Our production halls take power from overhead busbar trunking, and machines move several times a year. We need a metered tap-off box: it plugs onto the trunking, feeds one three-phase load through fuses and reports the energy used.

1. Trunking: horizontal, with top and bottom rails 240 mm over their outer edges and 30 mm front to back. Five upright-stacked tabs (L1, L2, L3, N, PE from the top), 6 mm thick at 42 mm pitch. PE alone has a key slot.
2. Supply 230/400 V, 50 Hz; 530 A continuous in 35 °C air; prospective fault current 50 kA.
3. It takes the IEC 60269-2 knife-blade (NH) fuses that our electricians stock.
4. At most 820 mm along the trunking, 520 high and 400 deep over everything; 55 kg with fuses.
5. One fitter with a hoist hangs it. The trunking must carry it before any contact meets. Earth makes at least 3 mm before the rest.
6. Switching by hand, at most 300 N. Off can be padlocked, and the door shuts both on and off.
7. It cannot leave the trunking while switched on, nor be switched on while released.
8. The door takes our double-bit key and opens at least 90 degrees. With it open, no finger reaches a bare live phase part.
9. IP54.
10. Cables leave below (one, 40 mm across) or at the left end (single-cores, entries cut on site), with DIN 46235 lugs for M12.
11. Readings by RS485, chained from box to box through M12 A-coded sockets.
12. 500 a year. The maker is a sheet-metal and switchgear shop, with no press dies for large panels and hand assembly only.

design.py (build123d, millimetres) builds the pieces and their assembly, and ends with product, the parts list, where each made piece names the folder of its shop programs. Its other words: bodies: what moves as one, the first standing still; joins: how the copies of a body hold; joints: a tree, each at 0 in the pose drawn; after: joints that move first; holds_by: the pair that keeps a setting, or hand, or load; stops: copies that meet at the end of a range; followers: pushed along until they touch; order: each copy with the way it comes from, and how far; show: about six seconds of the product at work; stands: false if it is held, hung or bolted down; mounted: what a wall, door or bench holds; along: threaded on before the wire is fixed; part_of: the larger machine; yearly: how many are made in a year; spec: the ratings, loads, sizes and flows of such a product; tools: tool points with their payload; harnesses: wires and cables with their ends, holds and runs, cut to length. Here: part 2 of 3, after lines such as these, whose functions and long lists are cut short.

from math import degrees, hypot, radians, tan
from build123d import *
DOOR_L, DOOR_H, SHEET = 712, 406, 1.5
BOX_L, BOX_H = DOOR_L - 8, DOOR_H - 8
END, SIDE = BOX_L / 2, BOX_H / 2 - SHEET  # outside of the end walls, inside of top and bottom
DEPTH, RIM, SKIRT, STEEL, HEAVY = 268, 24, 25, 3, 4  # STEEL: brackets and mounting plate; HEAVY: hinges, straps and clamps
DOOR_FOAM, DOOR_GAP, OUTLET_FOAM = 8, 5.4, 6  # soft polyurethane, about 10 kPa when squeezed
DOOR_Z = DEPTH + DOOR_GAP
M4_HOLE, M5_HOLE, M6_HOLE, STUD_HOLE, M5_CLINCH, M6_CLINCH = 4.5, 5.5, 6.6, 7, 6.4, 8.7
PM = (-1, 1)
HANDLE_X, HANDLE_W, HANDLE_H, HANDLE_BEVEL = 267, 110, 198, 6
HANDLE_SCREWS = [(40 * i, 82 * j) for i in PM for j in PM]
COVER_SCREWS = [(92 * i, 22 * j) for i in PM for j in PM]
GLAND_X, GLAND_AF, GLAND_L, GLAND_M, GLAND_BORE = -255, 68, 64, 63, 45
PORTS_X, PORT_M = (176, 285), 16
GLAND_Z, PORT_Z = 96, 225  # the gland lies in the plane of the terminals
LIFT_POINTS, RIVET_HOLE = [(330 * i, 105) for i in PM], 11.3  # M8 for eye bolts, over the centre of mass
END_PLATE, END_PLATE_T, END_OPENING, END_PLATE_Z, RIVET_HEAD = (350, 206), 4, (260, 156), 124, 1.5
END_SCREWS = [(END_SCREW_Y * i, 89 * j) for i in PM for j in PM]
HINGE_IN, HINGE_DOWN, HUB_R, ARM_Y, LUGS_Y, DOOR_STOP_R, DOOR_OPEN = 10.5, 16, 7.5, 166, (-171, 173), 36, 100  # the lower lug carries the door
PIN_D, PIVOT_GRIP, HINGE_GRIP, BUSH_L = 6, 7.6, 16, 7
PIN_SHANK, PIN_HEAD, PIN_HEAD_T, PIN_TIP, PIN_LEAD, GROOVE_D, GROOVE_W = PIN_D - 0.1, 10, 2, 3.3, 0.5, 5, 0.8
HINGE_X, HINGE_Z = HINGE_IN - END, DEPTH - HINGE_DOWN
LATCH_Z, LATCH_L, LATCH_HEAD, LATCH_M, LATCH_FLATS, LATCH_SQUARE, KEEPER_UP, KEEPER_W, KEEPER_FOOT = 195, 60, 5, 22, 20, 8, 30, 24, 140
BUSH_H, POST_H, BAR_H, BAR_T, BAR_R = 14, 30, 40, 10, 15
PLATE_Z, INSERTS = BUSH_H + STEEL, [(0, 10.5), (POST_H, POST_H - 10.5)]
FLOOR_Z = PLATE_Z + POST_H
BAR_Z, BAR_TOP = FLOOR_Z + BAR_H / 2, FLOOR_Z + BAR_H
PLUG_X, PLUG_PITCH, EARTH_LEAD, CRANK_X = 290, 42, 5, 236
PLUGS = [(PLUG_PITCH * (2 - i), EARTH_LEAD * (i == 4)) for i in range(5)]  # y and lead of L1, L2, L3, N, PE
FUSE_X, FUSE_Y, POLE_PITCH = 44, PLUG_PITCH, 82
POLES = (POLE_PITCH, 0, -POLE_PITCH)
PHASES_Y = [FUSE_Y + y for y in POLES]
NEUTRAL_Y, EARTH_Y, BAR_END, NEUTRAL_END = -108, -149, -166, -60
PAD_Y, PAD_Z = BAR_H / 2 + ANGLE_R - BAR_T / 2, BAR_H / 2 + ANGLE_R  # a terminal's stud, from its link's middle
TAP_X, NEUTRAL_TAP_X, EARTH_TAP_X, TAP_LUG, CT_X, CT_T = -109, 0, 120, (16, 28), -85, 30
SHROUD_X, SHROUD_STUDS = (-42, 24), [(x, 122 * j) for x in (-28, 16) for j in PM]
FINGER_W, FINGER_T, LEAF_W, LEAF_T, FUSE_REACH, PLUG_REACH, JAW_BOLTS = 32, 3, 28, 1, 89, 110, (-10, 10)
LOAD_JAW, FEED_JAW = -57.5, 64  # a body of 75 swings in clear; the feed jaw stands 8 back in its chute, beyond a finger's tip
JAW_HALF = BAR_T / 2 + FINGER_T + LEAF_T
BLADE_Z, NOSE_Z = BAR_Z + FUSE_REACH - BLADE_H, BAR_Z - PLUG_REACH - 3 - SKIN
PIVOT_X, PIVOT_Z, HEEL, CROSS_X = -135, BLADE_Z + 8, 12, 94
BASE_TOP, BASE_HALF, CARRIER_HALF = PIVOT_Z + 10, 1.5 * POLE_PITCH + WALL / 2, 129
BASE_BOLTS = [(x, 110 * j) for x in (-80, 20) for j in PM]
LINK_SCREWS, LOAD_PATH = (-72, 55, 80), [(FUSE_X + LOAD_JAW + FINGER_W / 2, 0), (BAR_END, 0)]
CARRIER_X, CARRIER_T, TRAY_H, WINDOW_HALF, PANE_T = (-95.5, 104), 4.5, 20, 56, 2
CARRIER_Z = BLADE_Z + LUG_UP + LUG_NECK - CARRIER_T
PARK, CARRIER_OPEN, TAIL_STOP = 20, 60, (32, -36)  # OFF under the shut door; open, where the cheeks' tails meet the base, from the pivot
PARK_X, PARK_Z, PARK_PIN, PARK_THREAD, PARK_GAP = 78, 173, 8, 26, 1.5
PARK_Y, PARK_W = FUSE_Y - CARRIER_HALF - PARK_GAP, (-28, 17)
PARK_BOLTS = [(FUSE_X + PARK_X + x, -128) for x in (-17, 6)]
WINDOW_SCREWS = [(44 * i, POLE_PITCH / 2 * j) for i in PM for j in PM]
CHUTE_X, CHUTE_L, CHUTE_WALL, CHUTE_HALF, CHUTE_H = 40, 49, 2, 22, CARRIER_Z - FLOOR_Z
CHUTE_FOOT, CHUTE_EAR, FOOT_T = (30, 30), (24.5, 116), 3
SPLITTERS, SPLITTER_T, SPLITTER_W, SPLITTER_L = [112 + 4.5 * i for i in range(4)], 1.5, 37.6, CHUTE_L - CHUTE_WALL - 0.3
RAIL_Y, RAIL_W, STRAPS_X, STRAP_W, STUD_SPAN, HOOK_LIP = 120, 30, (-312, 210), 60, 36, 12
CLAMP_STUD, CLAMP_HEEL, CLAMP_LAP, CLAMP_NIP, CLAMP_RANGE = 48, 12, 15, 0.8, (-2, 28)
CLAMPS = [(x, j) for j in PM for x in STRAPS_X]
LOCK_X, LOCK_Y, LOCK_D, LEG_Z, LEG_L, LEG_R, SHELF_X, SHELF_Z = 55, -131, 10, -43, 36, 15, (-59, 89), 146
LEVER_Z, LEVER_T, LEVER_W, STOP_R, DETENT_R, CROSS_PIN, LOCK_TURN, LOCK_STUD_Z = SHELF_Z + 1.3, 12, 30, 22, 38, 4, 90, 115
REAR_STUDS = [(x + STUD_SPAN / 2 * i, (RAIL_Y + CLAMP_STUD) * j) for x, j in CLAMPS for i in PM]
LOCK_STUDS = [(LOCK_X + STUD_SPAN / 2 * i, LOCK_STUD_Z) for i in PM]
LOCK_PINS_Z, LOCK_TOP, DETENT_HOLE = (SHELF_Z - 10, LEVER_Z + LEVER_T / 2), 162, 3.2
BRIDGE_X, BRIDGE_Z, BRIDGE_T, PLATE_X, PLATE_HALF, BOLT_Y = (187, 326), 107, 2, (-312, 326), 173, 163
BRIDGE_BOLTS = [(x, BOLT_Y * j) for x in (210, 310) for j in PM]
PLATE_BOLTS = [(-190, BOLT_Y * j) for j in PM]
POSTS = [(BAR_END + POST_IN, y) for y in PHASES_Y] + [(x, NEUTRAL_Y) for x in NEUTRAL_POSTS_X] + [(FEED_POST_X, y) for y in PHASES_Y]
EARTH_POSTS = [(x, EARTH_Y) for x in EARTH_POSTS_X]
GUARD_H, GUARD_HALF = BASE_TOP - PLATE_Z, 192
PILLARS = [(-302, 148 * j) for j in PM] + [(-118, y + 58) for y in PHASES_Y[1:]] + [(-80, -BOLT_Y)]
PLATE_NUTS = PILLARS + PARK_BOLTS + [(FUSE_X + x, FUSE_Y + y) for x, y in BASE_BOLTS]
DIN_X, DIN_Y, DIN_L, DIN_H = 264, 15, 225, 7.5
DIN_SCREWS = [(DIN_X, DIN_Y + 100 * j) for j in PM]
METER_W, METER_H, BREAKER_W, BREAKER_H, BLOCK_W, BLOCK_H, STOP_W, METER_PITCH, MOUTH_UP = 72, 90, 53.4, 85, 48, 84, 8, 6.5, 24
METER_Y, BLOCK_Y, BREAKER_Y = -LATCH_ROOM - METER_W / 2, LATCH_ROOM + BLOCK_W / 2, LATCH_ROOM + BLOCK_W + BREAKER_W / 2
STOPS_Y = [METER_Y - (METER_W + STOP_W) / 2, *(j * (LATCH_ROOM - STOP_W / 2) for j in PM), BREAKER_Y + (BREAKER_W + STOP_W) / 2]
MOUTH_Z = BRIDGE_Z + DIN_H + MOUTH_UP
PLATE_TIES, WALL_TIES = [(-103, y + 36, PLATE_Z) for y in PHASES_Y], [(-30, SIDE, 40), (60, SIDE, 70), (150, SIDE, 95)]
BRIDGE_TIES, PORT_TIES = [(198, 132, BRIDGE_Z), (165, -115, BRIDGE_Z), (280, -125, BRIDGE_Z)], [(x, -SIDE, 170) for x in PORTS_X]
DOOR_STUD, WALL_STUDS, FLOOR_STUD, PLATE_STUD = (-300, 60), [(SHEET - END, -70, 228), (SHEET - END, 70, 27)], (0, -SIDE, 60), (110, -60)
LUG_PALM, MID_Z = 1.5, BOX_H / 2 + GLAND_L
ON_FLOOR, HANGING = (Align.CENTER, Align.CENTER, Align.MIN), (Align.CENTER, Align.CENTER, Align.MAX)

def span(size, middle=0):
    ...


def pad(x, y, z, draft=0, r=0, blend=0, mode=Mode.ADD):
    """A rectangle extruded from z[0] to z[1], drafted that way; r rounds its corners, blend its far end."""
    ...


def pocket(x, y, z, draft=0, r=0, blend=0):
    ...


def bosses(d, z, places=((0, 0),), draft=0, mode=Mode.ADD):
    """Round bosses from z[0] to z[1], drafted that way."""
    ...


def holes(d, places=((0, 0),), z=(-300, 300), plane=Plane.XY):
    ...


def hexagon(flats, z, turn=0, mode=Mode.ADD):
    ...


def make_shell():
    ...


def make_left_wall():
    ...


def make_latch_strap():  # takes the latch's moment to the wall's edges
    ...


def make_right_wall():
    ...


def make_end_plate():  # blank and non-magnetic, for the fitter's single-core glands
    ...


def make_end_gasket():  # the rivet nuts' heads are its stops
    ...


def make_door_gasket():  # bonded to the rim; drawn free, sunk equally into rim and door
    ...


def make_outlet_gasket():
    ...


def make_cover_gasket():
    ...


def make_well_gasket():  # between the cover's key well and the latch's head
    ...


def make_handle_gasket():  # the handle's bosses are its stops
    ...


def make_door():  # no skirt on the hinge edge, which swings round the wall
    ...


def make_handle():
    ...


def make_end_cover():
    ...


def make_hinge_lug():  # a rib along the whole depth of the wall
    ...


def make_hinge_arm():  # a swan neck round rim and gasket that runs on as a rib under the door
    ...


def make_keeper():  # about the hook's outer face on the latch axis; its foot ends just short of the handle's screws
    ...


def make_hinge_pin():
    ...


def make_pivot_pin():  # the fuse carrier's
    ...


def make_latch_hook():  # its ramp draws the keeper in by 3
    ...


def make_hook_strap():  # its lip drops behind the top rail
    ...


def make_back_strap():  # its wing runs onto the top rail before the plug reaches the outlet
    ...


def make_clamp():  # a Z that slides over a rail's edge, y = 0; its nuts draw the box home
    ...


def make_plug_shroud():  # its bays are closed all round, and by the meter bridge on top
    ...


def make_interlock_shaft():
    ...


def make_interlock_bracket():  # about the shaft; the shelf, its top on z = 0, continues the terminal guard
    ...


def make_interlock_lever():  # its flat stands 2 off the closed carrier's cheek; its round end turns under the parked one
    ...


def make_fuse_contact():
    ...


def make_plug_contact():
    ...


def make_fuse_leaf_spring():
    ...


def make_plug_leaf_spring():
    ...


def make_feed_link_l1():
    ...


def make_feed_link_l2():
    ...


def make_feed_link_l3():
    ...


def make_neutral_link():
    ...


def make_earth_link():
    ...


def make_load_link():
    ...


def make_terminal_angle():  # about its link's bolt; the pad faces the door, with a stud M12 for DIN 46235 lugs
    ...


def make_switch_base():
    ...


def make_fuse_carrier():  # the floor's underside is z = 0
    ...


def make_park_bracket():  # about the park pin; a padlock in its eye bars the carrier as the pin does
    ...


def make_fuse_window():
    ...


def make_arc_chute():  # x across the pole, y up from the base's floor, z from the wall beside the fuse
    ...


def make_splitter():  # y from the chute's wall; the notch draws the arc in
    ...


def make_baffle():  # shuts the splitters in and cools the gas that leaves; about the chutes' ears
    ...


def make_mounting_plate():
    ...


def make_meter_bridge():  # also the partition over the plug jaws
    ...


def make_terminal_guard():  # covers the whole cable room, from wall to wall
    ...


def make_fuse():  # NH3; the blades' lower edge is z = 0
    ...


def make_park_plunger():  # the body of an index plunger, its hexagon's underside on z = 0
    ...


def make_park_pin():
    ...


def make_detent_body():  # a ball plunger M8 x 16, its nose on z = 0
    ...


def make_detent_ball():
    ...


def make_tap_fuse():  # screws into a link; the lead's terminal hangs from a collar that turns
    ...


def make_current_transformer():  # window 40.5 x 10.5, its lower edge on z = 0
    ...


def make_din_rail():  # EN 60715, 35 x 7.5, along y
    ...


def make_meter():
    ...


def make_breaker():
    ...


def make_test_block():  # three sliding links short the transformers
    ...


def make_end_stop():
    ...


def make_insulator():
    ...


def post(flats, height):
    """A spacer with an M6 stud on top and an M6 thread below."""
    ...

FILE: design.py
def make_gland():  # M63 x 1.5; the wall's outside is z = 0
    collar, cap, dome = 12, 25, 53
    with BuildPart() as gland:
        bosses(GLAND_AF - 2, (cap, GLAND_L))
        fillet(gland.edges().sort_by(Axis.Z)[-1], 10)
        hexagon(GLAND_AF, (cap, dome), 30)
        hexagon(GLAND_AF, (0, collar), 20)
        with BuildSketch(Plane.XZ), Locations((GLAND_AF / 2, collar), (GLAND_AF / 2, dome)):  # chamfers on the hexagons' corners
            Polygon((0, 0), (6, -2.5), (6, 0), align=None)
        revolve(axis=Axis.Z, mode=Mode.SUBTRACT)
        bosses(GLAND_M - 9, (collar, cap))
        with Locations(*[(0, 0, collar + 1.5 + 3.3 * i) for i in range(4)]):  # the cap's thread, as rings
            Cone(GLAND_M / 2 - 3, GLAND_M / 2 - 4.5, 1.4, align=ON_FLOOR)
            Cone(GLAND_M / 2 - 4.5, GLAND_M / 2 - 3, 1.4, align=HANGING)
        bosses(GLAND_M, (0, -15))
        holes(GLAND_BORE)
    return gland.part


def make_gland_seal():  # with the blank that it is shipped with
    with BuildPart() as seal:
        bosses(GLAND_BORE, (30, GLAND_L - 3))
        holes(GLAND_BORE - 9, z=(34, GLAND_L))
    return seal.part


def data_socket(d, height, bevel):
    """IEC 61076-2-101 M12 A socket with an M16 panel thread."""
    with BuildPart() as socket:
        bosses(d, (0, height))
        chamfer(socket.edges().sort_by(Axis.Z)[-1], bevel)
        bosses(PORT_M, (0, -15))
        holes(12, z=(height - 9, height))
        bosses(8.2, (height - 9, height - 0.5))
        holes(1, [(0, 0)] + [tuple(p.position)[:2] for p in PolarLocations(2.5, 4, 45)], (height - 8, height))
        holes(1.6, [(0, 4)], (height - 8, height))  # keyway
    return socket.part


def make_latch_housing():
    with BuildPart() as housing:
        bosses(LATCH_M, (0, 0.2 - LATCH_L))
        pad(span(LATCH_FLATS), span(LATCH_M), (0, -LATCH_L), mode=Mode.INTERSECT)
        bosses(28, (0, LATCH_HEAD))
        holes(14.1)
        holes(17, z=(-6, 5))
    return housing.part


def make_latch_insert():  # for a double-bit key
    with BuildPart() as insert:
        bosses(14, (-6, -LATCH_L))
        bosses(16.8, (-6, -3))
        bosses(5, (-3, 4))
        pad(span(2), span(12), (-3, 4))
        pad(span(LATCH_SQUARE), span(LATCH_SQUARE), (-LATCH_L, 0.2 - LATCH_L - STEEL))
        holes(6, z=(-LATCH_L - STEEL, 11 - LATCH_L))
    return insert.part


def make_tie_mount():
    with BuildPart() as mount:
        pad(span(20), span(20), (0, 1.5), r=2)
        pad(span(9), span(6), (1.5, 5))
        pocket(span(5.5), span(6), (1.5, 3.5))
    return mount.part


def ring(bore, *steps):
    """A turned part from (diameter, from, to) steps."""
    with BuildPart() as part:
        for d, *z in steps:
            bosses(d, z)
        if bore:
            holes(bore)
    return part.part


def make_lift_bush():  # M8, closed end; its open end, z = 0, is welded under the roof
    with BuildPart() as bush:
        bosses(16, (0, -18))
        holes(8, z=(-15, 0))
    return bush.part


def make_rivet_nut():  # M8, closed end
    with BuildPart() as insert:
        bosses(16, (0, RIVET_HEAD))
        bosses(11, (0, -23))
        holes(8, z=(-21.5, RIVET_HEAD))
    return insert.part


def make_hinge_bush():  # rolled from strip, sold oversize for an H7 seat
    with BuildPart() as bush:
        bosses(PIN_D + 2, (-BUSH_L, 1))
        chamfer(bush.edges().filter_by(GeomType.CIRCLE).sort_by(Axis.Z)[0], 0.6, angle=20, reference=bush.faces().filter_by(GeomType.CYLINDER)[0])
        bosses(12, (0, 1))
        holes(PIN_D)
        fillet(bush.edges().filter_by(GeomType.CIRCLE).group_by(Axis.Z)[-1].sort_by(SortBy.RADIUS)[0], 0.9)
        pocket(span(0.16), (-12, 0), (-BUSH_L, 1))
    return bush.part


def make_grommet():  # its skin is pierced 1 under the shaft
    with BuildPart() as grommet:
        add(ring(LOCK_D - 1, (18, 0, 2), (14, 0, -SHEET), (18, -SHEET, -SHEET - 2)))
        fillet(grommet.edges().filter_by(GeomType.CIRCLE).group_by(SortBy.RADIUS)[-1], 0.8)
        holes(LOCK_D, z=(-SHEET - 1, 2))
    return grommet.part


def make_clip():
    with BuildPart() as clip:
        add(ring(GROOVE_D, (11, 0, 0.7)))
        pocket((0, 6), span(4.1), (0, 0.7))
    return clip.part


def bolt(d, length):  # ISO 4017
    flats, head = {6: (10, 4), 12: (18, 7.5)}[d]
    with BuildPart() as part:
        hexagon(flats, (0, head))
        bosses(d, (0, -length))
    return part.part


def pan_screw(d, length):  # ISO 7045, and the tapping screw
    across, head = {4.2: (8, 3.5), 5: (9.5, 3.7), 6: (12, 4.6)}[d]
    with BuildPart() as part:
        bosses(across, (0, head))
        chamfer(part.edges().sort_by(Axis.Z)[-1], head / 2.5)
        bosses(d, (0, -length))
        with Locations((0, 0, head)), PolarLocations(0, 2, angular_range=180):
            Box(d, 1, head, mode=Mode.SUBTRACT)
    return part.part


def make_end_screw():  # ISO 7380 M8 x 25
    with BuildPart() as screw:
        with BuildSketch(Plane.XZ):
            with BuildLine():
                Polyline((2.9, 4.4), (0, 4.4), (0, -25), (4, -25), (4, 0), (7, 0), (7, 0.7))
                RadiusArc((7, 0.7), (2.9, 4.4), -7)
            make_face()
        revolve(axis=Axis.Z)
        hexagon(5, (1.5, 4.4), mode=Mode.SUBTRACT)
    return screw.part


def nut(d, flats, height, washer=0):
    """A hexagon nut, on a captive conical washer that is so thick."""
    with BuildPart() as part:
        hexagon(flats, (washer, height))
        if washer:
            bosses(flats + d, (0, washer))
        holes(d)
    return part.part


# ---- Places

BOX = Pos(0, 0, MID_Z) * Rot(90, 0, 0)
FLIP, UPWARD, DOWNWARD, SIDEWAYS = Rot(0, 180, 0), Rot(-90, 0, 0), Rot(90, 0, 0), Plane.YZ.location
SWITCH = BOX * Pos(FUSE_X, FUSE_Y, 0)
CARRIER = SWITCH * Pos(0, 0, CARRIER_Z)
HANDLE = BOX * Pos(HANDLE_X, 0, DOOR_Z + SHEET)
LEFT_END = BOX * Pos(-END, 0, END_PLATE_Z) * SIDEWAYS * FLIP
RIGHT_END = BOX * Pos(END, 0, LATCH_Z) * SIDEWAYS
GLAND = BOX * Pos(GLAND_X, -BOX_H / 2, GLAND_Z) * DOWNWARD
PORTS = [BOX * Pos(x, -BOX_H / 2, PORT_Z) * DOWNWARD for x in PORTS_X]
INSIDE = Pos(0, 0, -SHEET) * FLIP
LOCK = BOX * Pos(LOCK_X, LOCK_Y, 0)
ARMS = [BOX * Pos(HINGE_X, ARM_Y * j, HINGE_Z) for j in PM]
HINGES = [p * Rot(-90 * j, 0, 0) * Pos(0, 0, HEAVY / 2 - BUSH_L) for p, j in zip(ARMS, PM)]  # from the pin's head outward
PIVOTS = [SWITCH * Pos(PIVOT_X, j * (CARRIER_HALF - 0.45), PIVOT_Z) * Rot(90 * j, 0, 0) for j in PM]
CLAMP_STUDS = [BOX * Pos(p) * FLIP for p in REAR_STUDS]
STUDS = [BOX * Pos(PLUG_X + x, y, 0) for x, y in SHROUD_STUDS] + [BOX * Pos(x, -SIDE, z) * UPWARD for x, z in LOCK_STUDS]
EARTH_STUDS = [BOX * Pos(*DOOR_STUD, DOOR_Z) * FLIP, *[BOX * Pos(p) * SIDEWAYS for p in WALL_STUDS], BOX * Pos(FLOOR_STUD) * UPWARD, LEFT_END * Pos(*PLATE_STUD, RIVET_HEAD) * FLIP]
PARKING = BOX * Pos(FUSE_X + PARK_X, PARK_Y, PARK_Z)
PLUNGER = PARKING * Pos(0, PARK_GAP / 2 - PARK_THREAD, 0) * DOWNWARD
DETENT = LOCK * Pos(-DETENT_R, 0, SHELF_Z + 0.6) * FLIP
FUSE_JAWS = [SWITCH * Pos(x, y, BAR_Z) for x in (LOAD_JAW, FEED_JAW) for y in POLES]
PLUG_JAWS = [BOX * Pos(PLUG_X, y, BAR_Z - lead) * FLIP for y, lead in PLUGS]
PAIR = (Rot(0, 0, 0), Rot(0, 0, 180))
CHUTES = [SWITCH * Pos(CHUTE_X, y, FLOOR_Z) * SIDEWAYS for y in POLES]
TERMINALS = [*[BOX * Pos(BAR_END + BAR_H / 2, y, BAR_Z) for y in PHASES_Y], BOX * Pos(NEUTRAL_END + BAR_H / 2, NEUTRAL_Y, BAR_Z) * PAIR[1]]
EARTH_TERMINAL = BOX * Pos(BAR_END + BAR_H / 2, EARTH_Y, BAR_Z - EARTH_LEAD)  # its lug bolts to the link's side, behind the neutral's cables
TAPS = [(NEUTRAL_TAP_X, NEUTRAL_Y, BAR_TOP), (EARTH_TAP_X, EARTH_Y, BAR_TOP - EARTH_LEAD)]

if __name__ == "__main__":
    stud, m6_nut, tapping = ring(0, (6, 0, 15)), nut(6, 10, 6.5, 1.3), pan_screw(4.2, 13)
    m5x8, m5x16, m6_pan, m6x12, m6x16, m6x25 = pan_screw(5, 8), pan_screw(5, 16), pan_screw(6, 12), bolt(6, 12), bolt(6, 16), bolt(6, 25)
    fuse_finger, plug_finger, fuse_leaf, plug_leaf = make_fuse_contact(), make_plug_contact(), make_fuse_leaf_spring(), make_plug_leaf_spring()
    chute, splitter, m12x40, m12_nut = make_arc_chute(), make_splitter(), bolt(12, 40), nut(12, 18, 13.8, 3)
    assembly = Compound(children=[
        BOX * make_shell(),  # Shell-1
        BOX * Pos(-END, 0, 0) * make_left_wall(),  # Left wall-1
        BOX * Pos(END, 0, 0) * Rot(0, 0, 180) * make_right_wall(),  # Right wall-1
        *[BOX * Pos(HINGE_X, y, HINGE_Z) * DOWNWARD * make_hinge_lug() for y in LUGS_Y],  # Hinge lug
        RIGHT_END * INSIDE * make_latch_strap(),  # Latch strap-1
        *[BOX * Pos(p) * ring(6, (14, 0, BUSH_H)) for p in PLATE_BOLTS + BRIDGE_BOLTS],  # Weld bush
        *[p * Pos(0, 0, -SHEET) * stud for p in STUDS + EARTH_STUDS[3:4]],  # Clinch stud
        EARTH_STUDS[4] * Pos(0, 0, -END_PLATE_T) * stud,  # Clinch stud-8
        *[p * Pos(0, 0, STEEL) * m6_nut for p in STUDS],  # Stud nut
        *[p * ring(0, (7.5, 0, 1), (6, 0, 12)) for p in EARTH_STUDS[:3]],  # Earth stud
        *[p * Pos(0, 0, flange + LUG_PALM) * m6_nut for p, flange in zip(EARTH_STUDS, (1, 1, 1, 0, 0))],  # Earth nut
        *[LEFT_END * Pos(p) * make_rivet_nut() for p in END_SCREWS],  # Rivet nut
        *[BOX * Pos(x, SIDE, z) * UPWARD * make_lift_bush() for x, z in LIFT_POINTS],  # Lift bush
        LEFT_END * make_end_gasket(),  # End gasket-1
        LEFT_END * Pos(0, 0, RIVET_HEAD) * make_end_plate(),  # End plate-1
        *[LEFT_END * Pos(*p, RIVET_HEAD + END_PLATE_T) * make_end_screw() for p in END_SCREWS],  # End screw
        RIGHT_END * make_cover_gasket(),  # Cover gasket-1
        RIGHT_END * Pos(0, 0, LATCH_HEAD) * make_well_gasket(),  # Well gasket-1
        RIGHT_END * make_end_cover(),  # End cover-1
        *[RIGHT_END * Pos(p) * INSIDE * tapping for p in COVER_SCREWS],  # Cover screw
        RIGHT_END * make_latch_housing(),  # Latch housing-1
        RIGHT_END * make_latch_insert(),  # Latch insert-1
        RIGHT_END * INSIDE * Pos(0, 0, HEAVY) * nut(LATCH_M, 27, 5),  # Latch nut-1
        RIGHT_END * Pos(0, 0, -LATCH_L - STEEL) * make_latch_hook(),  # Latch hook-1
        RIGHT_END * Pos(0, 0, -LATCH_L - STEEL) * FLIP * m6_pan,  # Latch screw-1
        GLAND * make_gland(),  # Gland-1
        GLAND * make_gland_seal(),  # Gland seal-1
        GLAND * INSIDE * nut(GLAND_M, 75, 10),  # Gland locknut-1
        PORTS[0] * data_socket(20, 12, 0.6),  # Data socket-1
        PORTS[1] * data_socket(36, 9.5, 3),  # Bezel socket-1
        *[p * INSIDE * nut(PORT_M, 19, 3) for p in PORTS],  # Socket nut
        BOX * Pos(0, 0, DEPTH - (DOOR_FOAM - DOOR_GAP) / 2) * make_door_gasket(),  # Door gasket-1
        BOX * Pos(0, 0, DOOR_Z) * make_door(),  # Door-1
        *[p * DOWNWARD * make_hinge_arm() for p in ARMS],  # Hinge arm
        *[p * Pos(0, 0, BUSH_L) * make_hinge_bush() for p in HINGES],  # Hinge bush
        *[p * make_hinge_pin() for p in HINGES],  # Hinge pin
        *[p * Pos(0, 0, HINGE_GRIP + 0.05) * Rot(0, 0, 180) * make_clip() for p in HINGES],  # Hinge clip
        *[p * Pos(0, DOOR_STOP_R * j, 0) * ring(3.6, (PIN_D, 1.5, 13.5)) for p, j in zip(HINGES, PM)],  # Door stop pin
        *[p * make_pivot_pin() for p in PIVOTS],  # Pivot pin
        *[p * Pos(0, 0, PIVOT_GRIP + 0.05) * make_clip() for p in PIVOTS],  # Pivot clip
        BOX * Pos(END - LATCH_L, 0, LATCH_Z) * make_keeper(),  # Keeper-1
        HANDLE * make_handle_gasket(),  # Handle gasket-1
        HANDLE * make_handle(),  # Handle-1
        *[HANDLE * Pos(p) * INSIDE * tapping for p in HANDLE_SCREWS],  # Handle screw
        *[p * ring(0, (6, 0, 35)) for p in CLAMP_STUDS],  # Clamp stud
        BOX * Pos(STRAPS_X[0], 0, 0) * INSIDE * make_hook_strap(),  # Hook strap-1
        BOX * Pos(STRAPS_X[1], 0, 0) * INSIDE * make_back_strap(),  # Back strap-1
        *[BOX * Pos(x, RAIL_Y * j, -SHEET - HEAVY) * PAIR[j < 0] * make_clamp() for x, j in CLAMPS],  # Clamp
        *[p * Pos(0, 0, SHEET + 2 * HEAVY) * m6_nut for p in CLAMP_STUDS],  # Clamp nut
        BOX * Pos(PLUG_X, 0, 0) * make_plug_shroud(),  # Plug shroud-1
        BOX * Pos(PLUG_X, 0, 0) * INSIDE * make_outlet_gasket(),  # Outlet gasket-1
        LOCK * make_interlock_shaft(),  # Interlock shaft-1
        LOCK * make_grommet(),  # Grommet-1
        *[LOCK * Pos(0, 0, z) * ring(LOCK_D + 0.08, (18, 0, 1), (LOCK_D + 2.05, 0, -6)) for z in (PLATE_Z, SHELF_Z)],  # Interlock bush
        LOCK * Pos(0, 0, SHELF_Z) * make_interlock_bracket(),  # Interlock bracket-1
        LOCK * Pos(0, 0, SHELF_Z - 8) * ring(10.5, (20, 0, 2)),  # Thrust washer-1
        DETENT * make_detent_body(),  # Detent body-1
        DETENT * Pos(0, 0, -0.25) * make_detent_ball(),  # Detent ball-1
        LOCK * Pos(0, 0, LEVER_Z) * make_interlock_lever(),  # Interlock lever-1
        *[LOCK * Pos(0, 0, z) * way * ring(2.4, (CROSS_PIN, *span(20))) for z, way in zip(LOCK_PINS_Z, (SIDEWAYS, UPWARD))],  # Cross pin
        LOCK * Pos(-STOP_R, 0, LEVER_Z + LEVER_T) * ring(2.4, (CROSS_PIN, 0, -18)),  # Stop pin-1
        BOX * Pos(0, 0, BUSH_H) * make_mounting_plate(),  # Mounting plate-1
        *[BOX * Pos(*p, BUSH_H) * FLIP * ring(6, (11, 0, 4), (M6_CLINCH, 0, -0.9)) for p in PLATE_NUTS],  # Plate nut
        *[BOX * Pos(*p, PLATE_Z) * m6x16 for p in PLATE_BOLTS],  # Plate bolt
        *[BOX * Pos(*p, PLATE_Z) * make_insulator() for p in POSTS],  # Insulator
        *[BOX * Pos(*p, FLOOR_Z - 9) * FLIP * ring(0, (6, 0, -20)) for p in POSTS],  # Insulator stud
        *[BOX * Pos(*p, PLATE_Z) * post(10, POST_H - EARTH_LEAD) for p in EARTH_POSTS],  # Earth post
        *[BOX * Pos(*p, BUSH_H) * FLIP * m6x12 for p in POSTS + EARTH_POSTS],  # Post bolt
        BOX * Pos(0, 0, BAR_Z) * make_feed_link_l1(),  # Feed link L1-1
        BOX * Pos(0, 0, BAR_Z) * make_feed_link_l2(),  # Feed link L2-1
        BOX * Pos(0, 0, BAR_Z) * make_feed_link_l3(),  # Feed link L3-1
        BOX * Pos(0, 0, BAR_Z) * make_neutral_link(),  # Neutral link-1
        BOX * Pos(0, 0, BAR_Z - EARTH_LEAD) * make_earth_link(),  # Earth link-1
        *[BOX * Pos(0, y, BAR_Z) * make_load_link() for y in PHASES_Y],  # Load link
        *[p * side * fuse_finger for p in FUSE_JAWS for side in PAIR],  # Fuse contact
        *[p * side * fuse_leaf for p in FUSE_JAWS for side in PAIR],  # Fuse leaf spring
        *[p * side * plug_finger for p in PLUG_JAWS for side in PAIR],  # Plug contact
        *[p * side * plug_leaf for p in PLUG_JAWS for side in PAIR],  # Plug leaf spring
        *[p * Pos(0, JAW_HALF, z) * UPWARD * m6x25 for p in FUSE_JAWS + PLUG_JAWS for z in JAW_BOLTS],  # Jaw bolt
        *[p * Pos(0, -JAW_HALF, z) * DOWNWARD * m6_nut for p in FUSE_JAWS + PLUG_JAWS for z in JAW_BOLTS],  # Jaw nut
        *[p * make_terminal_angle() for p in TERMINALS],  # Terminal angle
        *[p * Pos(0, -1.5 * BAR_T, 0) * DOWNWARD * m12x40 for p in TERMINALS],  # Angle bolt
        *[p * Pos(0, BAR_T / 2, 0) * UPWARD * m12_nut for p in TERMINALS],  # Angle nut
        *[p * Pos(0, PAD_Y, PAD_Z) * FLIP * m12x40 for p in TERMINALS],  # Terminal bolt
        EARTH_TERMINAL * Pos(0, -BAR_T / 2, 0) * DOWNWARD * m12x40,  # Earth bolt-1
        *[p * Pos(0, PAD_Y, PAD_Z + BAR_T) * m12_nut for p in TERMINALS],  # Terminal nut
        EARTH_TERMINAL * Pos(0, BAR_T / 2, 0) * UPWARD * m12_nut,  # Terminal nut-5
        *[BOX * Pos(TAP_X, y, BAR_TOP) * make_tap_fuse() for y in PHASES_Y],  # Tap fuse
        *[BOX * Pos(p) * Pos(0, 0, 1) * m5x8 for p in TAPS],  # Lug screw
        SWITCH * make_switch_base(),  # Switch base-1
        *[SWITCH * Pos(*p, FLOOR_Z) * bolt(6, 40) for p in BASE_BOLTS],  # Base bolt
        *[SWITCH * Pos(x, y, FLOOR_Z - 4) * FLIP * m5x16 for x in LINK_SCREWS for y in POLES],  # Link screw
        *[p * chute for p in CHUTES],  # Arc chute
        *[p * Pos(0, y + SPLITTER_T, CHUTE_WALL + 0.15) * DOWNWARD * splitter for p in CHUTES for y in SPLITTERS],  # Splitter
        *[p * Pos(CHUTE_FOOT[0] * i, FOOT_T, CHUTE_FOOT[1]) * UPWARD * tapping for p in CHUTES for i in PM],  # Chute screw
        CHUTES[1] * Pos(0, CHUTE_EAR[1], CHUTE_L) * make_baffle(),  # Baffle-1
        *[p * Pos(CHUTE_EAR[0] * i, CHUTE_EAR[1], CHUTE_L + PANE_T) * tapping for p in CHUTES for i in PM],  # Baffle screw
        CARRIER * make_fuse_carrier(),  # Fuse carrier-1
        CARRIER * Pos(0, 0, TRAY_H) * make_fuse_window(),  # Fuse window-1
        *[CARRIER * Pos(*p, TRAY_H + PANE_T) * tapping for p in WINDOW_SCREWS],  # Window screw
        PARKING * make_park_bracket(),  # Park bracket-1
        *[BOX * Pos(*p, PLATE_Z + HEAVY) * m6x16 for p in PARK_BOLTS],  # Park bolt
        PLUNGER * make_park_plunger(),  # Park plunger-1
        PLUNGER * make_park_pin(),  # Park pin-1
        PARKING * Pos(0, -HEAVY, 0) * DOWNWARD * nut(16, 24, 8),  # Plunger nut-1
        *[SWITCH * Pos(0, y, BLADE_Z) * make_fuse() for y in POLES],  # Fuse
        *[BOX * Pos(CT_X, y, FLOOR_Z) * make_current_transformer() for y in PHASES_Y],  # Current transformer
        *[BOX * Pos(CT_X - 6, y, BAR_TOP + 16) * m5x16 for y in PHASES_Y],  # Transformer screw
        *[BOX * Pos(*p, BASE_TOP) * FLIP * post(13, GUARD_H) for p in PILLARS],  # Pillar
        BOX * Pos(0, 0, BASE_TOP) * make_terminal_guard(),  # Terminal guard-1
        *[BOX * Pos(*p, BASE_TOP + PANE_T) * m6_pan for p in PILLARS],  # Guard screw
        BOX * make_meter_bridge(),  # Meter bridge-1
        *[BOX * Pos(*p, PLATE_Z + BRIDGE_T) * m6x16 for p in BRIDGE_BOLTS],  # Bridge bolt
        *[BOX * Pos(*p, BRIDGE_Z - BRIDGE_T) * FLIP * ring(5, (8.7, 0, 2), (M5_CLINCH, 0, -0.9)) for p in DIN_SCREWS],  # Rail nut
        BOX * Pos(DIN_X, DIN_Y, BRIDGE_Z) * make_din_rail(),  # DIN rail-1
        *[BOX * Pos(*p, BRIDGE_Z + 1) * m5x8 for p in DIN_SCREWS],  # Rail screw
        BOX * Pos(DIN_X, METER_Y, BRIDGE_Z + DIN_H) * make_meter(),  # Meter-1
        BOX * Pos(DIN_X, BREAKER_Y, BRIDGE_Z + DIN_H) * make_breaker(),  # Breaker-1
        BOX * Pos(DIN_X, BLOCK_Y, BRIDGE_Z + DIN_H) * make_test_block(),  # Test block-1
        *[BOX * Pos(DIN_X, y, BRIDGE_Z + DIN_H) * make_end_stop() for y in STOPS_Y],  # End stop
        *[BOX * Pos(p) * Rot(0, 0, 90) * make_tie_mount() for p in PLATE_TIES],  # Tie mount
        *[BOX * Pos(p) * DOWNWARD * make_tie_mount() for p in WALL_TIES],  # Tie mount
        *[BOX * Pos(p) * Rot(0, 0, a) * make_tie_mount() for p, a in zip(BRIDGE_TIES, (90, 0, 0))],  # Tie mount
        *[BOX * Pos(p) * UPWARD * Rot(0, 0, 90) * make_tie_mount() for p in PORT_TIES],  # Tie mount
    ])


# ---- The product

FRONT, BACK, UP, DOWN, LEFT, RIGHT = [0, -1, 0], [0, 1, 0], [0, 0, 1], [0, 0, -1], [-1, 0, 0], [1, 0, 0]
WHITE, GREY, ZINC = "#e7e7e7 paint", "#a7a8a3 plastic", "zinc steel"


def at(x, y, z):
    return [x, -z, y + MID_Z]


def copies(name, last, first=1):
    return [f"{name}-{i}" for i in range(first, last + 1)]


def made(material, finish, *names, **words):
    return {name: {"folder": name.lower().replace(" ", "_"), "material": material, "finish": finish, **words} for name in names}


def standard(size, *names):
    return {name: {"bought": size, "finish": ZINC} for name in names}


def unit(name, material, finish, grams, *threads, **words):
    return {"bought": name, "material": material, "finish": finish, "grams": grams, "threads": list(threads), **words}


def thread(male, d, pitch, z, x=0, y=0):
    return {"male": male, "d": d, "pitch": pitch, "from": [x, y, z[0]], "to": [x, y, z[1]]}


def post_threads(height):
    return thread(True, 6, 1, (height, height + 10)), thread(False, 6, 1, (0, 12))


def put(names, way=None, travel=40, **words):
    return {"put": [names] if isinstance(names, str) else names, **({"from": way, "travel": travel} if way else {}), **words}


def reach(names, *moves):
    """Put in by hand through the door opening."""
    return put(names, path=[*moves, [0, -DEPTH, 0]])


def terminal(i):
    """A terminal angle gets its stud from behind, and is bolted to its link."""
    leg, pad_side = (UP, DOWN) if i == 4 else (DOWN, UP)
    return (group(f"terminal {i}", put(f"Terminal angle-{i}"), put(f"Terminal bolt-{i}", BACK, 45), put(f"Terminal nut-{i}", FRONT), put(f"Angle bolt-{i}", leg, 45)),
            put(f"@terminal {i}", path=[[32 * v for v in leg], [-100, 0, 0]]), put(f"Angle nut-{i}", path=[[22 * v for v in pad_side], [-100, 0, 0]]))


def group(name, *steps):
    return {"group": name, "steps": list(steps)}


def jawed(bar, *jaws):
    """A link with its jaws bolted on; jaws 1 to 6 take the fuses, 7 to 11 the outlet's tabs."""
    steps = [put(bar)]
    for jaw in jaws:
        kind, n = ("Fuse", 2 * jaw) if jaw < 7 else ("Plug", 2 * jaw - 12)
        steps += [put(f"{kind} {piece}-{i}", way) for piece in ("contact", "leaf spring") for i, way in ((n - 1, UP), (n, DOWN))]
        steps += [put(copies("Jaw bolt", 2 * jaw, 2 * jaw - 1), UP), put(copies("Jaw nut", 2 * jaw, 2 * jaw - 1), DOWN)]
    return group(bar, *steps)


def ferrules(on, place, out, pitch):
    return {"on": on, "by": "ferrule", "at": at(*place), "out": out, "row": DOWN, "pitch": pitch}


def lug(on, size, place, out, row):
    return {"on": on, "by": f"ring {size}", "at": at(*place), "out": out, "row": row}


def tie(number, place, lift, along):
    return {"tie": f"Tie mount-{number}", "at": at(*(Vector(place) + lift)), "along": along, **IN_BOX}


def leads(on, place, out, row, pitch):
    return {"on": on, "by": "lead", "at": at(*place), "out": out, "row": row, "pitch": pitch}


LINES, BUS = list(enumerate(("brown", "black", "grey"), 1)), [(1, "A", "white"), (2, "B", "brown"), (3, "GND", "black")]
LATCH = "quarter-turn latch M22 x 60, double-bit insert, 90 degrees with detents, IP65"
GLAND_NAME = "cable gland M63 x 1.5, long cap, cable 34 to 45 mm, nylon, IP68"
INDEX_PLUNGER, BALL_PLUNGER = "index plunger M16x1.5, pin 8, travel 8, no rest position", "ball plunger M8 x 16, slot, steel, 15 to 30 N"
DOOR_FREE, IN_BOX = {"latch": 90, "door": DOOR_OPEN}, {"after": "Socket nut-1"}

product = {
    "name": "Metered busway tap-off box",
    "yearly": 500,
    "part_of": "busbar trunking",
    "stands": False,
    "mounted": ["Hook strap-1", "Back strap-1"],
    "pieces": {
        **made("steel DC01", WHITE, "Shell", "Left wall", "Right wall", "Door"),
        **made("mild steel S235", WHITE, "Hinge lug", "Hinge arm", "Keeper", "Latch strap"),
        **made("aluminium 5052-H32", WHITE, "End plate"),
        **made("mild steel S235", ZINC, "Hook strap", "Back strap", "Clamp", "Latch hook", "Interlock bracket", "Park bracket"),
        **made("galvanised steel DX51D", ZINC, "Mounting plate", "Meter bridge"),
        **made("steel DC01", ZINC, "Splitter"),
        **made("stainless steel 304", "stainless steel", "Interlock shaft"),
        **made("stainless steel 303", "stainless steel", "Hinge pin", "Pivot pin"),
        **made("foam", "dark grey foam", "Door gasket", "Outlet gasket", "End gasket", "Cover gasket", "Well gasket", "Handle gasket"),
        **made("PA6-GF30 V0", "#d8d7d5 plastic", "Handle"),
        **made("PA6-GF30 V0", GREY, "End cover", "Arc chute"),
        **made("PBT-GF30 V0", "dark grey plastic", "Plug shroud", "Switch base", "Fuse carrier"),
        **made("mica sheet", "#b9b2a0 plastic", "Baffle"),
        **made("aluminium 5052-H32", "aluminium", "Interlock lever"),
        **made("PC V0", "clear", "Fuse window", "Terminal guard"),
        **made("copper ETP", "#a8402a epoxy", "Feed link L1", "Feed link L2", "Feed link L3", "Neutral link"),  # epoxy, masked to the tin at the joints
        **made("copper ETP", "tin", "Earth link", "Load link", "Terminal angle"),
        **made("copper CuCr1Zr", "silver", "Fuse contact", "Plug contact"),  # contact grease goes on at assembly
        **made("stainless spring steel 301", "stainless steel", "Fuse leaf spring", "Plug leaf spring"),
        **standard("TAPPING 4.2x13", "Cover screw", "Handle screw", "Chute screw", "Baffle screw", "Window screw"),
        **standard("ISO7045 M5x8", "Lug screw", "Rail screw"),
        **standard("ISO7045 M5x16", "Link screw", "Transformer screw"),
        **standard("ISO7045 M6x12", "Latch screw", "Guard screw"),
        **standard("ISO7380 M8x25", "End screw"),
        **standard("ISO4017 M6x12", "Post bolt"),
        **standard("ISO4017 M6x16", "Plate bolt", "Bridge bolt", "Park bolt"),
        **standard("ISO4017 M6x25", "Jaw bolt"),
        **standard("ISO4017 M6x40", "Base bolt"),
        **standard("ISO4017 M12x40", "Terminal bolt", "Earth bolt", "Angle bolt"),
        **standard("ISO4035 M16x1.5", "Plunger nut"),
        **standard("ISO7089 M10", "Thrust washer"),
        **standard("STUD M6x15", "Clinch stud"),
        **standard("STUD M6x35", "Clamp stud"),
        **standard("ISO4026 M6x20", "Insulator stud"),
        **standard("CLINCH M6", "Plate nut"),
        **standard("CLINCH M5", "Rail nut"),
        **standard("DIN6799 5", "Hinge clip", "Pivot clip"),
        **dict.fromkeys(("Stud nut", "Clamp nut", "Earth nut", "Jaw nut"), unit("nut M6 with captive conical washer", "steel", ZINC, 4, thread(False, 6, 1, (0, 6.5)))),
        "Earth stud": unit("weld stud M6 x 12, ISO 13918 PT, steel 4.8, copper plated", "mild steel S235", "copper plated steel", 2.3, thread(True, 6, 1, (2, 12))),
        **dict.fromkeys(("Terminal nut", "Angle nut"), unit("nut M12 with captive conical washer", "steel", ZINC, 28, thread(False, 12, 1.75, (0, 13.8)))),
        "Weld bush": unit("tapped weld bush M6, 14 x 14", "mild steel S235", "steel", 14, thread(False, 6, 1, (0, BUSH_H))),
        "Lift bush": unit("tapped weld bush M8, 16 x 18, closed end", "mild steel S235", "steel", 22.5, thread(False, 8, 1.25, (0, -13.5))),
        "Rivet nut": unit("blind rivet nut M8, flat head, closed end, sheet 0.5-3, steel", "zinc steel", ZINC, 9.5, thread(False, 8, 1.25, (-8.5, -21))),
        "Park plunger": unit(INDEX_PLUNGER, "zinc steel", ZINC, 35, thread(True, 16, 1.5, (-1, -PARK_THREAD))),
        "Park pin": unit(INDEX_PLUNGER, "steel pin, blackened, with a pa6 knob", "black", 35),
        "Detent body": unit(BALL_PLUNGER, "mild steel", "blackened steel", 4.8, thread(True, 8, 1.25, (-16, 0))),
        "Detent ball": unit(BALL_PLUNGER, "hardened steel", "hardened steel", 0.4),
        "Cross pin": unit("coiled spring pin ISO 8750 4 x 20", "spring steel", "blackened steel", 1.2),
        "Stop pin": unit("coiled spring pin ISO 8750 4 x 18", "spring steel", "blackened steel", 1.1),
        "Door stop pin": unit("coiled spring pin ISO 8750 6 x 12", "spring steel", "blackened steel", 1.7),
        "Hinge bush": unit("flanged composite bush 6 x 8 x 8, flange 12", "mild steel strip with sintered bronze and PTFE lining", "tin-plated steel", 1.8),
        "Interlock bush": unit("flanged plain bush ISO 3547 10 x 12 x 7, flange 18, bronze", "phosphor bronze", "bronze", 3.3),  # they also earth the shaft
        "Grommet": unit("membrane grommet for a 14 mm hole, 1.5 mm panel", "rubber EPDM", "black rubber", 1, flexible=True),
        "Latch housing": unit(LATCH, "zinc die-cast", "chrome", 85, thread(True, LATCH_M, 1.5, (0, -20))),
        "Latch insert": unit(LATCH, "zinc die-cast", "chrome", 52, thread(False, 6, 1, (-LATCH_L - STEEL, 11 - LATCH_L))),
        "Latch nut": unit("panel nut M22 x 1.5", "steel", ZINC, 10, thread(False, LATCH_M, 1.5, (0, 5))),
        "Gland": unit(GLAND_NAME, "PA6", "#85868a plastic", 120, thread(True, GLAND_M, 1.5, (0, -15))),
        "Gland seal": unit(GLAND_NAME, "rubber", "black rubber", 22),
        "Gland locknut": unit("gland locknut M63 x 1.5, nylon", "PA6", "#85868a plastic", 21, thread(False, GLAND_M, 1.5, (0, 10))),
        "Data socket": unit("panel socket M12 A, 5 pins, 60 V 4 A, with leads and O-ring, IP67", "brass, nickel plated", "nickel", 30, thread(True, PORT_M, 1.5, (0, -15)), thread(False, 12, 1, (4, 12))),
        "Bezel socket": unit("flush panel socket M12 A, 5 pins, 60 V 4 A, bezel 36, with leads and O-ring, IP67", "PA6", "#4a4a4c plastic", 20, thread(True, PORT_M, 1.5, (0, -15)), thread(False, 12, 1, (1.5, 9.5))),
        "Socket nut": unit("panel nut M16 x 1.5", "brass", "nickel", 2.8, thread(False, PORT_M, 1.5, (0, 3))),
        "Insulator": unit("busbar insulator 30 high M6", "BMC with brass inserts", "red plastic", 33, *[thread(False, 6, 1, z) for z in INSERTS]),
        "Earth post": unit("male-female hexagon standoff M6 x 25 + 10, 10 across flats, brass", "brass", "nickel", 18, *post_threads(POST_H - EARTH_LEAD)),
        "Pillar": unit("male-female insulating standoff M6 x 125", "PA6-GF30 V0", "black plastic", 26, *post_threads(GUARD_H)),
        "Fuse": unit("fuse link NH3 gG 630 A 500 V", "steatite, sand and copper", "#ece8dc plastic", 900),  # derated to 530 A in the closed box
        "Tap fuse": unit("screw-in fused voltage tap M5, with fuse 10 x 38 gG 16 A 500 V, 120 kA", "PA6-GF30 V0 with brass", "black plastic", 35, thread(True, 5, 0.8, (0, -10))),
        "Test block": unit("rail test terminal block for three current transformers, 6 ways 4 mm2, shorting links, S2 bridged to its earth foot", "PA6-GF30 V0", "grey plastic", 120),
        "Current transformer": unit("current transformer 600/5 class 1, upright window 40.5 x 10.5, with leads", "PC V0 with iron and copper", "black plastic", 350, thread(False, 5, 0.8, (BAR_H + 0.5, BAR_H + 10), -6)),
        "DIN rail": unit("slotted mounting rail EN 60715 35 x 7.5, 225 long", "galvanised steel", ZINC, 66),
        "Meter": unit("rail power meter 3-phase 230/400 V, 5 A inputs, RS485, 4 W, for air up to 70 C", "PC V0", "light grey plastic", 200),  # the air inside reaches 65 C at full load in a room of 35 C
        "Breaker": unit("circuit breaker 3-pole C10 400 V", "PA6-GF30 V0", "light grey plastic", 204),
        "End stop": unit("rail end clamp, 8 wide", "PA6 V0", "grey plastic", 9),
        "Tie mount": unit("self-adhesive cable tie mount 20 x 20, acrylic adhesive for 105 C", "PA6", "white plastic", 1),
    },

    "bodies": {
        "housing": ["Shell-1"],
        "door": ["Door-1", "Keeper-1", "Handle-1", "Handle gasket-1", "Earth stud-1", "Earth nut-1", *copies("Handle screw", 4), *copies("Hinge arm", 2), *copies("Hinge bush", 2), *copies("Door stop pin", 2)],
        "latch": ["Latch insert-1", "Latch hook-1", "Latch screw-1"],
        "carrier": ["Fuse carrier-1", "Fuse window-1", *copies("Window screw", 4), *copies("Fuse", 3)],
        "park pin": ["Park pin-1"],
        "interlock": ["Interlock shaft-1", "Interlock lever-1", "Stop pin-1", "Detent body-1", *copies("Cross pin", 2)],
        "detent": ["Detent ball-1"],
        **{f"clamp {i}": [f"Clamp-{i}"] for i in range(1, 5)},
    },
    "joins": [
        # The walls have tight MIG seams that also fill their corner reliefs; lugs, arms and strap are stitched, the keeper spot welded, the earth studs stud welded
        *[[name, "Shell-1", "weld"] for name in ["Left wall-1", "Right wall-1", *copies("Hinge lug", 2), *copies("Weld bush", 6), *copies("Lift bush", 2)]],
        *[[name, "Left wall-1", "weld"] for name in [*copies("Earth stud", 3, 2), *copies("Hinge lug", 2)]],
        *[[name, "Door-1", "weld"] for name in ["Keeper-1", "Earth stud-1", *copies("Hinge arm", 2)]],
        ["Latch strap-1", "Right wall-1", "weld"],
        *[[name, "Shell-1", "press"] for name in copies("Clinch stud", 7) + copies("Clamp stud", 8)],  # studs and nuts clinch: the sheet flows into a groove
        *[[name, "Mounting plate-1", "press"] for name in copies("Plate nut", len(PLATE_NUTS))], ["Clinch stud-8", "End plate-1", "press"],
        *[[name, "Meter bridge-1", "press"] for name in copies("Rail nut", 2)],
        *[[name, "Left wall-1", "crimp"] for name in copies("Rivet nut", 4)],
        *[[name, "Shell-1", "glue"] for name in ["Door gasket-1", "Outlet gasket-1", *copies("Tie mount", 6, 4), *copies("Tie mount", 11, 10)]],
        *[[name, "Mounting plate-1", "glue"] for name in copies("Tie mount", 3)], *[[name, "Meter bridge-1", "glue"] for name in copies("Tie mount", 9, 7)],
        ["End gasket-1", "Left wall-1", "glue"], ["Cover gasket-1", "Right wall-1", "glue"], ["Handle gasket-1", "Door-1", "glue"], ["Well gasket-1", "Latch housing-1", "glue"],
        *[[f"{name}-{i}", f"Hinge arm-{i}", "press"] for name in ("Hinge bush", "Door stop pin") for i in (1, 2)],
        ["Interlock bush-1", "Mounting plate-1", "press"], ["Interlock bush-2", "Interlock bracket-1", "press"],
        *[[name, "Interlock shaft-1", "press"] for name in copies("Cross pin", 2)],
        ["Cross pin-2", "Interlock lever-1", "press"], ["Stop pin-1", "Interlock lever-1", "press"],
        *[[name, "Fuse carrier-1", "snap"] for name in copies("Fuse", 3)],
        *[[name, "DIN rail-1", "clamp"] for name in copies("End stop", 4)],
    ],
    "joints": [
        {"name": "latch", "type": "hinge", "on": "housing", "moves": "latch", "at": at(END, 0, LATCH_Z), "axis": LEFT, "range": [0, 90],
         "holds_by": ["Latch insert-1", "Latch housing-1"]},
        {"name": "door", "type": "hinge", "on": "housing", "moves": "door", "at": at(HINGE_X, 0, HINGE_Z), "axis": DOWN, "range": [0, DOOR_OPEN],
         "after": {"latch": 90}, "holds_by": "hand"},  # unlatched, it swings freely on its upright pins
        {"name": "park pin", "type": "slide", "on": "housing", "moves": "park pin", "at": at(FUSE_X + PARK_X, PARK_Y, PARK_Z), "axis": DOWN, "range": [0, PARK_PIN],
         "after": DOOR_FREE, "holds_by": ["Park pin-1", "Park plunger-1"]},
        {"name": "carrier", "type": "hinge", "on": "housing", "moves": "carrier", "at": at(FUSE_X + PIVOT_X, FUSE_Y, PIVOT_Z), "axis": DOWN, "range": [0, CARRIER_OPEN],
         "after": {**DOOR_FREE, "park pin": PARK_PIN}, "holds_by": ["Park pin-1", "Fuse carrier-1"]},  # the pin springs into the cheek at ON, and under it from OFF onward
        {"name": "interlock", "type": "hinge", "on": "housing", "moves": "interlock", "at": at(LOCK_X, LOCK_Y, SHELF_Z), "axis": FRONT, "range": [0, LOCK_TURN],
         "after": {**DOOR_FREE, "park pin": PARK_PIN, "carrier": PARK}, "holds_by": ["Detent ball-1", "Interlock bracket-1"]},
        {"name": "detent", "type": "slide", "on": "interlock", "moves": "detent", "at": at(LOCK_X - DETENT_R, LOCK_Y, SHELF_Z), "axis": FRONT, "range": [0, 1.25]},
        *[{"name": f"clamp {i}", "type": "slide", "on": "housing", "moves": f"clamp {i}", "at": at(x, (RAIL_Y + CLAMP_STUD) * j, -SHEET - HEAVY), "axis": [0, 0, j],
           "range": list(CLAMP_RANGE), "holds_by": [f"Clamp nut-{2 * i}", f"Clamp-{i}"]} for i, (x, j) in enumerate(CLAMPS, 1)],  # their nuts are slackened first
    ],
    "followers": [{"joint": "detent", "between": ["Detent ball-1", "Interlock bracket-1"], "toward": -1}],
    "stops": [
        {"joint": "latch", "at": 0, "between": ["Latch hook-1", "Keeper-1"]},
        {"joint": "door", "at": 0, "between": ["Door-1", "Door gasket-1"]},
        {"joint": "door", "at": DOOR_OPEN, "between": ["Door stop pin-1", "Hinge lug-1"]},
        {"joint": "carrier", "at": 0, "between": ["Fuse carrier-1", "Arc chute-2"]},
        {"joint": "carrier", "at": CARRIER_OPEN, "between": ["Fuse carrier-1", "Switch base-1"]},
        *[{"joint": "interlock", "at": turn, "between": ["Stop pin-1", "Interlock bracket-1"]} for turn in (0, LOCK_TURN)],
        *[{"joint": f"clamp {i}", "at": end, "between": [f"Clamp-{i}", f"Clamp stud-{2 * i}"]} for i in range(1, 5) for end in CLAMP_RANGE],
    ],
    "harnesses": [
        {"name": "Measuring", "after": "Tap fuse-1",  # laid behind the links on the bench, tied and connected in the box
         "ends": {"test": {**ferrules("Test block-1", (DIN_X - BLOCK_H / 2, BLOCK_Y, MOUTH_Z), LEFT, BLOCK_W / 6), **IN_BOX},
                  "line": {**ferrules("Breaker-1", (DIN_X - BREAKER_H / 2, BREAKER_Y, MOUTH_Z), LEFT, BREAKER_W / 3), **IN_BOX},
                  **{f"ct{i}": leads(f"Current transformer-{i}", (CT_X, y - 22, FLOOR_Z - 9), LEFT, DOWN, 5) for i, y in enumerate(PHASES_Y, 1)},
                  **{f"l{i}": ferrules(f"Tap fuse-{i}", (TAP_X, y + TAP_LUG[0], BAR_TOP + TAP_LUG[1]), BACK, 5) for i, y in enumerate(PHASES_Y, 1)}},
         "holds": {**{f"t{i}": tie(i, p, (0, 0, 11.3), UP) for i, p in enumerate(PLATE_TIES, 1)},
                   **{f"t{i}": tie(i, p, (0, -11.3, 0), RIGHT) for i, p in enumerate(WALL_TIES, 4)},
                   "t7": tie(7, BRIDGE_TIES[0], (0, 0, 11.3), DOWN), "fork": {"at": at(188, 70, 122), "along": DOWN}},
         "runs": [{"via": ["t3", 85, "t2", 85, "t1", 95, "t4", 100, "t5", 100, "t6", 90, "t7", 64, "fork"], "cover": "ties"},
                  *[[f"{end}{i}", length, f"t{i}"] for i, _ in LINES for end, length in (("ct", 72), ("l", 105))],
                  ["fork", 42, "line"], ["fork", 52, "test"]],
         "wires": [*[[f"I{i}S{s}", f"ct{i}.{s}", f"test.{2 * i + s - 2}", f"2.5 mm2 {colour} silicone 600 V", 4.4] for i, colour in LINES for s in (1, 2)],
                   *[[f"L{i}", f"l{i}.1", f"line.{i}", f"1.5 mm2 {colour} silicone 600 V", 0.02] for i, colour in LINES]]},
        {"name": "Current", "after": "Bridge bolt-1",
         "ends": {"test": ferrules("Test block-1", (DIN_X + BLOCK_H / 2, BLOCK_Y, MOUTH_Z), RIGHT, BLOCK_W / 6),
                  "amps": ferrules("Meter-1", (DIN_X + METER_H / 2, METER_Y + 2 * METER_PITCH, MOUTH_Z), RIGHT, METER_PITCH)},
         "runs": [["test", 100, "amps"]],
         "wires": [[f"I{i}S{s}", f"test.{2 * i + s - 2}", f"amps.{2 * i + s - 2}", f"2.5 mm2 {colour} silicone 600 V", 4.4] for i, colour in LINES for s in (1, 2)]},
        {"name": "Voltage", "after": "Bridge bolt-1",
         "ends": {"load": ferrules("Breaker-1", (DIN_X + BREAKER_H / 2, BREAKER_Y, MOUTH_Z), RIGHT, BREAKER_W / 3),
                  "volts": ferrules("Meter-1", (DIN_X + METER_H / 2, METER_Y - 2.5 * METER_PITCH, MOUTH_Z), RIGHT, METER_PITCH)},
         "runs": [["load", 195, at(338, 10, 115), "volts"]],
         "wires": [[f"V{i}", f"load.{i}", f"volts.{i}", f"1.5 mm2 {colour} silicone 600 V", 0.02] for i, colour in LINES]},
        {"name": "Neutral", "after": "Bridge bolt-1",
         "ends": {"bar": lug("Neutral link-1", "M5", TAPS[0], RIGHT, FRONT), "n": ferrules("Meter-1", (DIN_X + METER_H / 2, METER_Y - 4.5 * METER_PITCH, MOUTH_Z), RIGHT, METER_PITCH)},
         "holds": {f"t{i}": tie(i, p, (0, 0, 6.6), RIGHT) for i, p in enumerate(BRIDGE_TIES[1:], 8)},
         "runs": [["bar", 165, "t8", 120, "t9", 90, "n"]],
         "wires": [["N", "bar.1", "n.1", "1.5 mm2 blue silicone 600 V", 0.02]]},
        *[{"name": f"RS485 {i + 1}", **IN_BOX,  # the meter loops the bus through
           "ends": {"bus": ferrules("Meter-1", (DIN_X - METER_H / 2, METER_Y - (3 * i + 0.5) * METER_PITCH, MOUTH_Z), LEFT, METER_PITCH),
                    "port": leads(on, (PORTS_X[i], 15 - BOX_H / 2, PORT_Z), UP, RIGHT, 3)},
           "holds": {"tie": tie(10 + i, PORT_TIES[i], (0, 7.5, 0), FRONT)},
           "runs": [{"via": ["bus", 180, "tie", 65, "port"], "cover": "twisted"}],
           "wires": [[net, f"bus.{pin}", f"port.{pin}", f"0.25 mm2 {colour} 600 V", 0.06] for pin, net, colour in BUS]}
          for i, on in enumerate(("Data socket-1", "Bezel socket-1"))],
        {"name": "Housing earth", "after": "Earth nut-4",
         "ends": {"bar": lug("Earth link-1", "M5", TAPS[1], LEFT, FRONT), "wall": lug("Clinch stud-7", "M6", FLOOR_STUD, RIGHT, UP)},
         "runs": [["bar", 115, "wall"]], "wires": [["PE", "bar.1", "wall.1", "16 mm2 green-yellow flex"]]},
        {"name": "Door earth", "after": "Hinge clip-2",
         "ends": {"door": lug("Earth stud-1", "M6", (*DOOR_STUD, DOOR_Z - 1), DOWN, BACK), "wall": lug("Earth stud-2", "M6", Vector(WALL_STUDS[0]) + (1, 0, 0), UP, RIGHT)},
         "runs": [["door", 175, at(-275, 0, 235), "wall"]], "wires": [["PE", "door.1", "wall.1", "6 mm2 green-yellow flex"]]},
        {"name": "End plate earth", "after": "Earth nut-3",
         "ends": {"plate": lug("Clinch stud-8", "M6", (-END - RIVET_HEAD, -PLATE_STUD[0], END_PLATE_Z + PLATE_STUD[1]), UP, RIGHT),
                  "wall": lug("Earth stud-3", "M6", Vector(WALL_STUDS[1]) + (1, 0, 0), DOWN, RIGHT)},
         "runs": [["plate", 200, at(-325, -20, 50), "wall"]], "wires": [["PE", "plate.1", "wall.1", "16 mm2 green-yellow flex"]]},
    ],
    "order": [
        put("Shell-1"), put(copies("Clinch stud", 4), BACK), put(copies("Clinch stud", 7, 5) + copies("Lift bush", 2), DOWN), put(copies("Clamp stud", 8) + copies("Weld bush", 6), FRONT, 300),
        group("left wall", put("Left wall-1"), put([*copies("Earth stud", 3, 2), *copies("Hinge lug", 2)], RIGHT)), put("@left wall", LEFT),
        group("right wall", put("Right wall-1"), put("Latch strap-1", LEFT)), put("@right wall", RIGHT),  # then the housing is coated, with studs and bushes masked
        put("Grommet-1", BACK), put("Outlet gasket-1", BACK), put(copies("Tie mount", 6, 4), DOWN), put(copies("Tie mount", 11, 10), UP),
        put(["Hook strap-1", "Back strap-1"], BACK), put(copies("Clamp", 4), BACK), put(copies("Clamp nut", 8), BACK),
        put("Plug shroud-1", FRONT, 340), put(copies("Stud nut", 4), FRONT, 300),
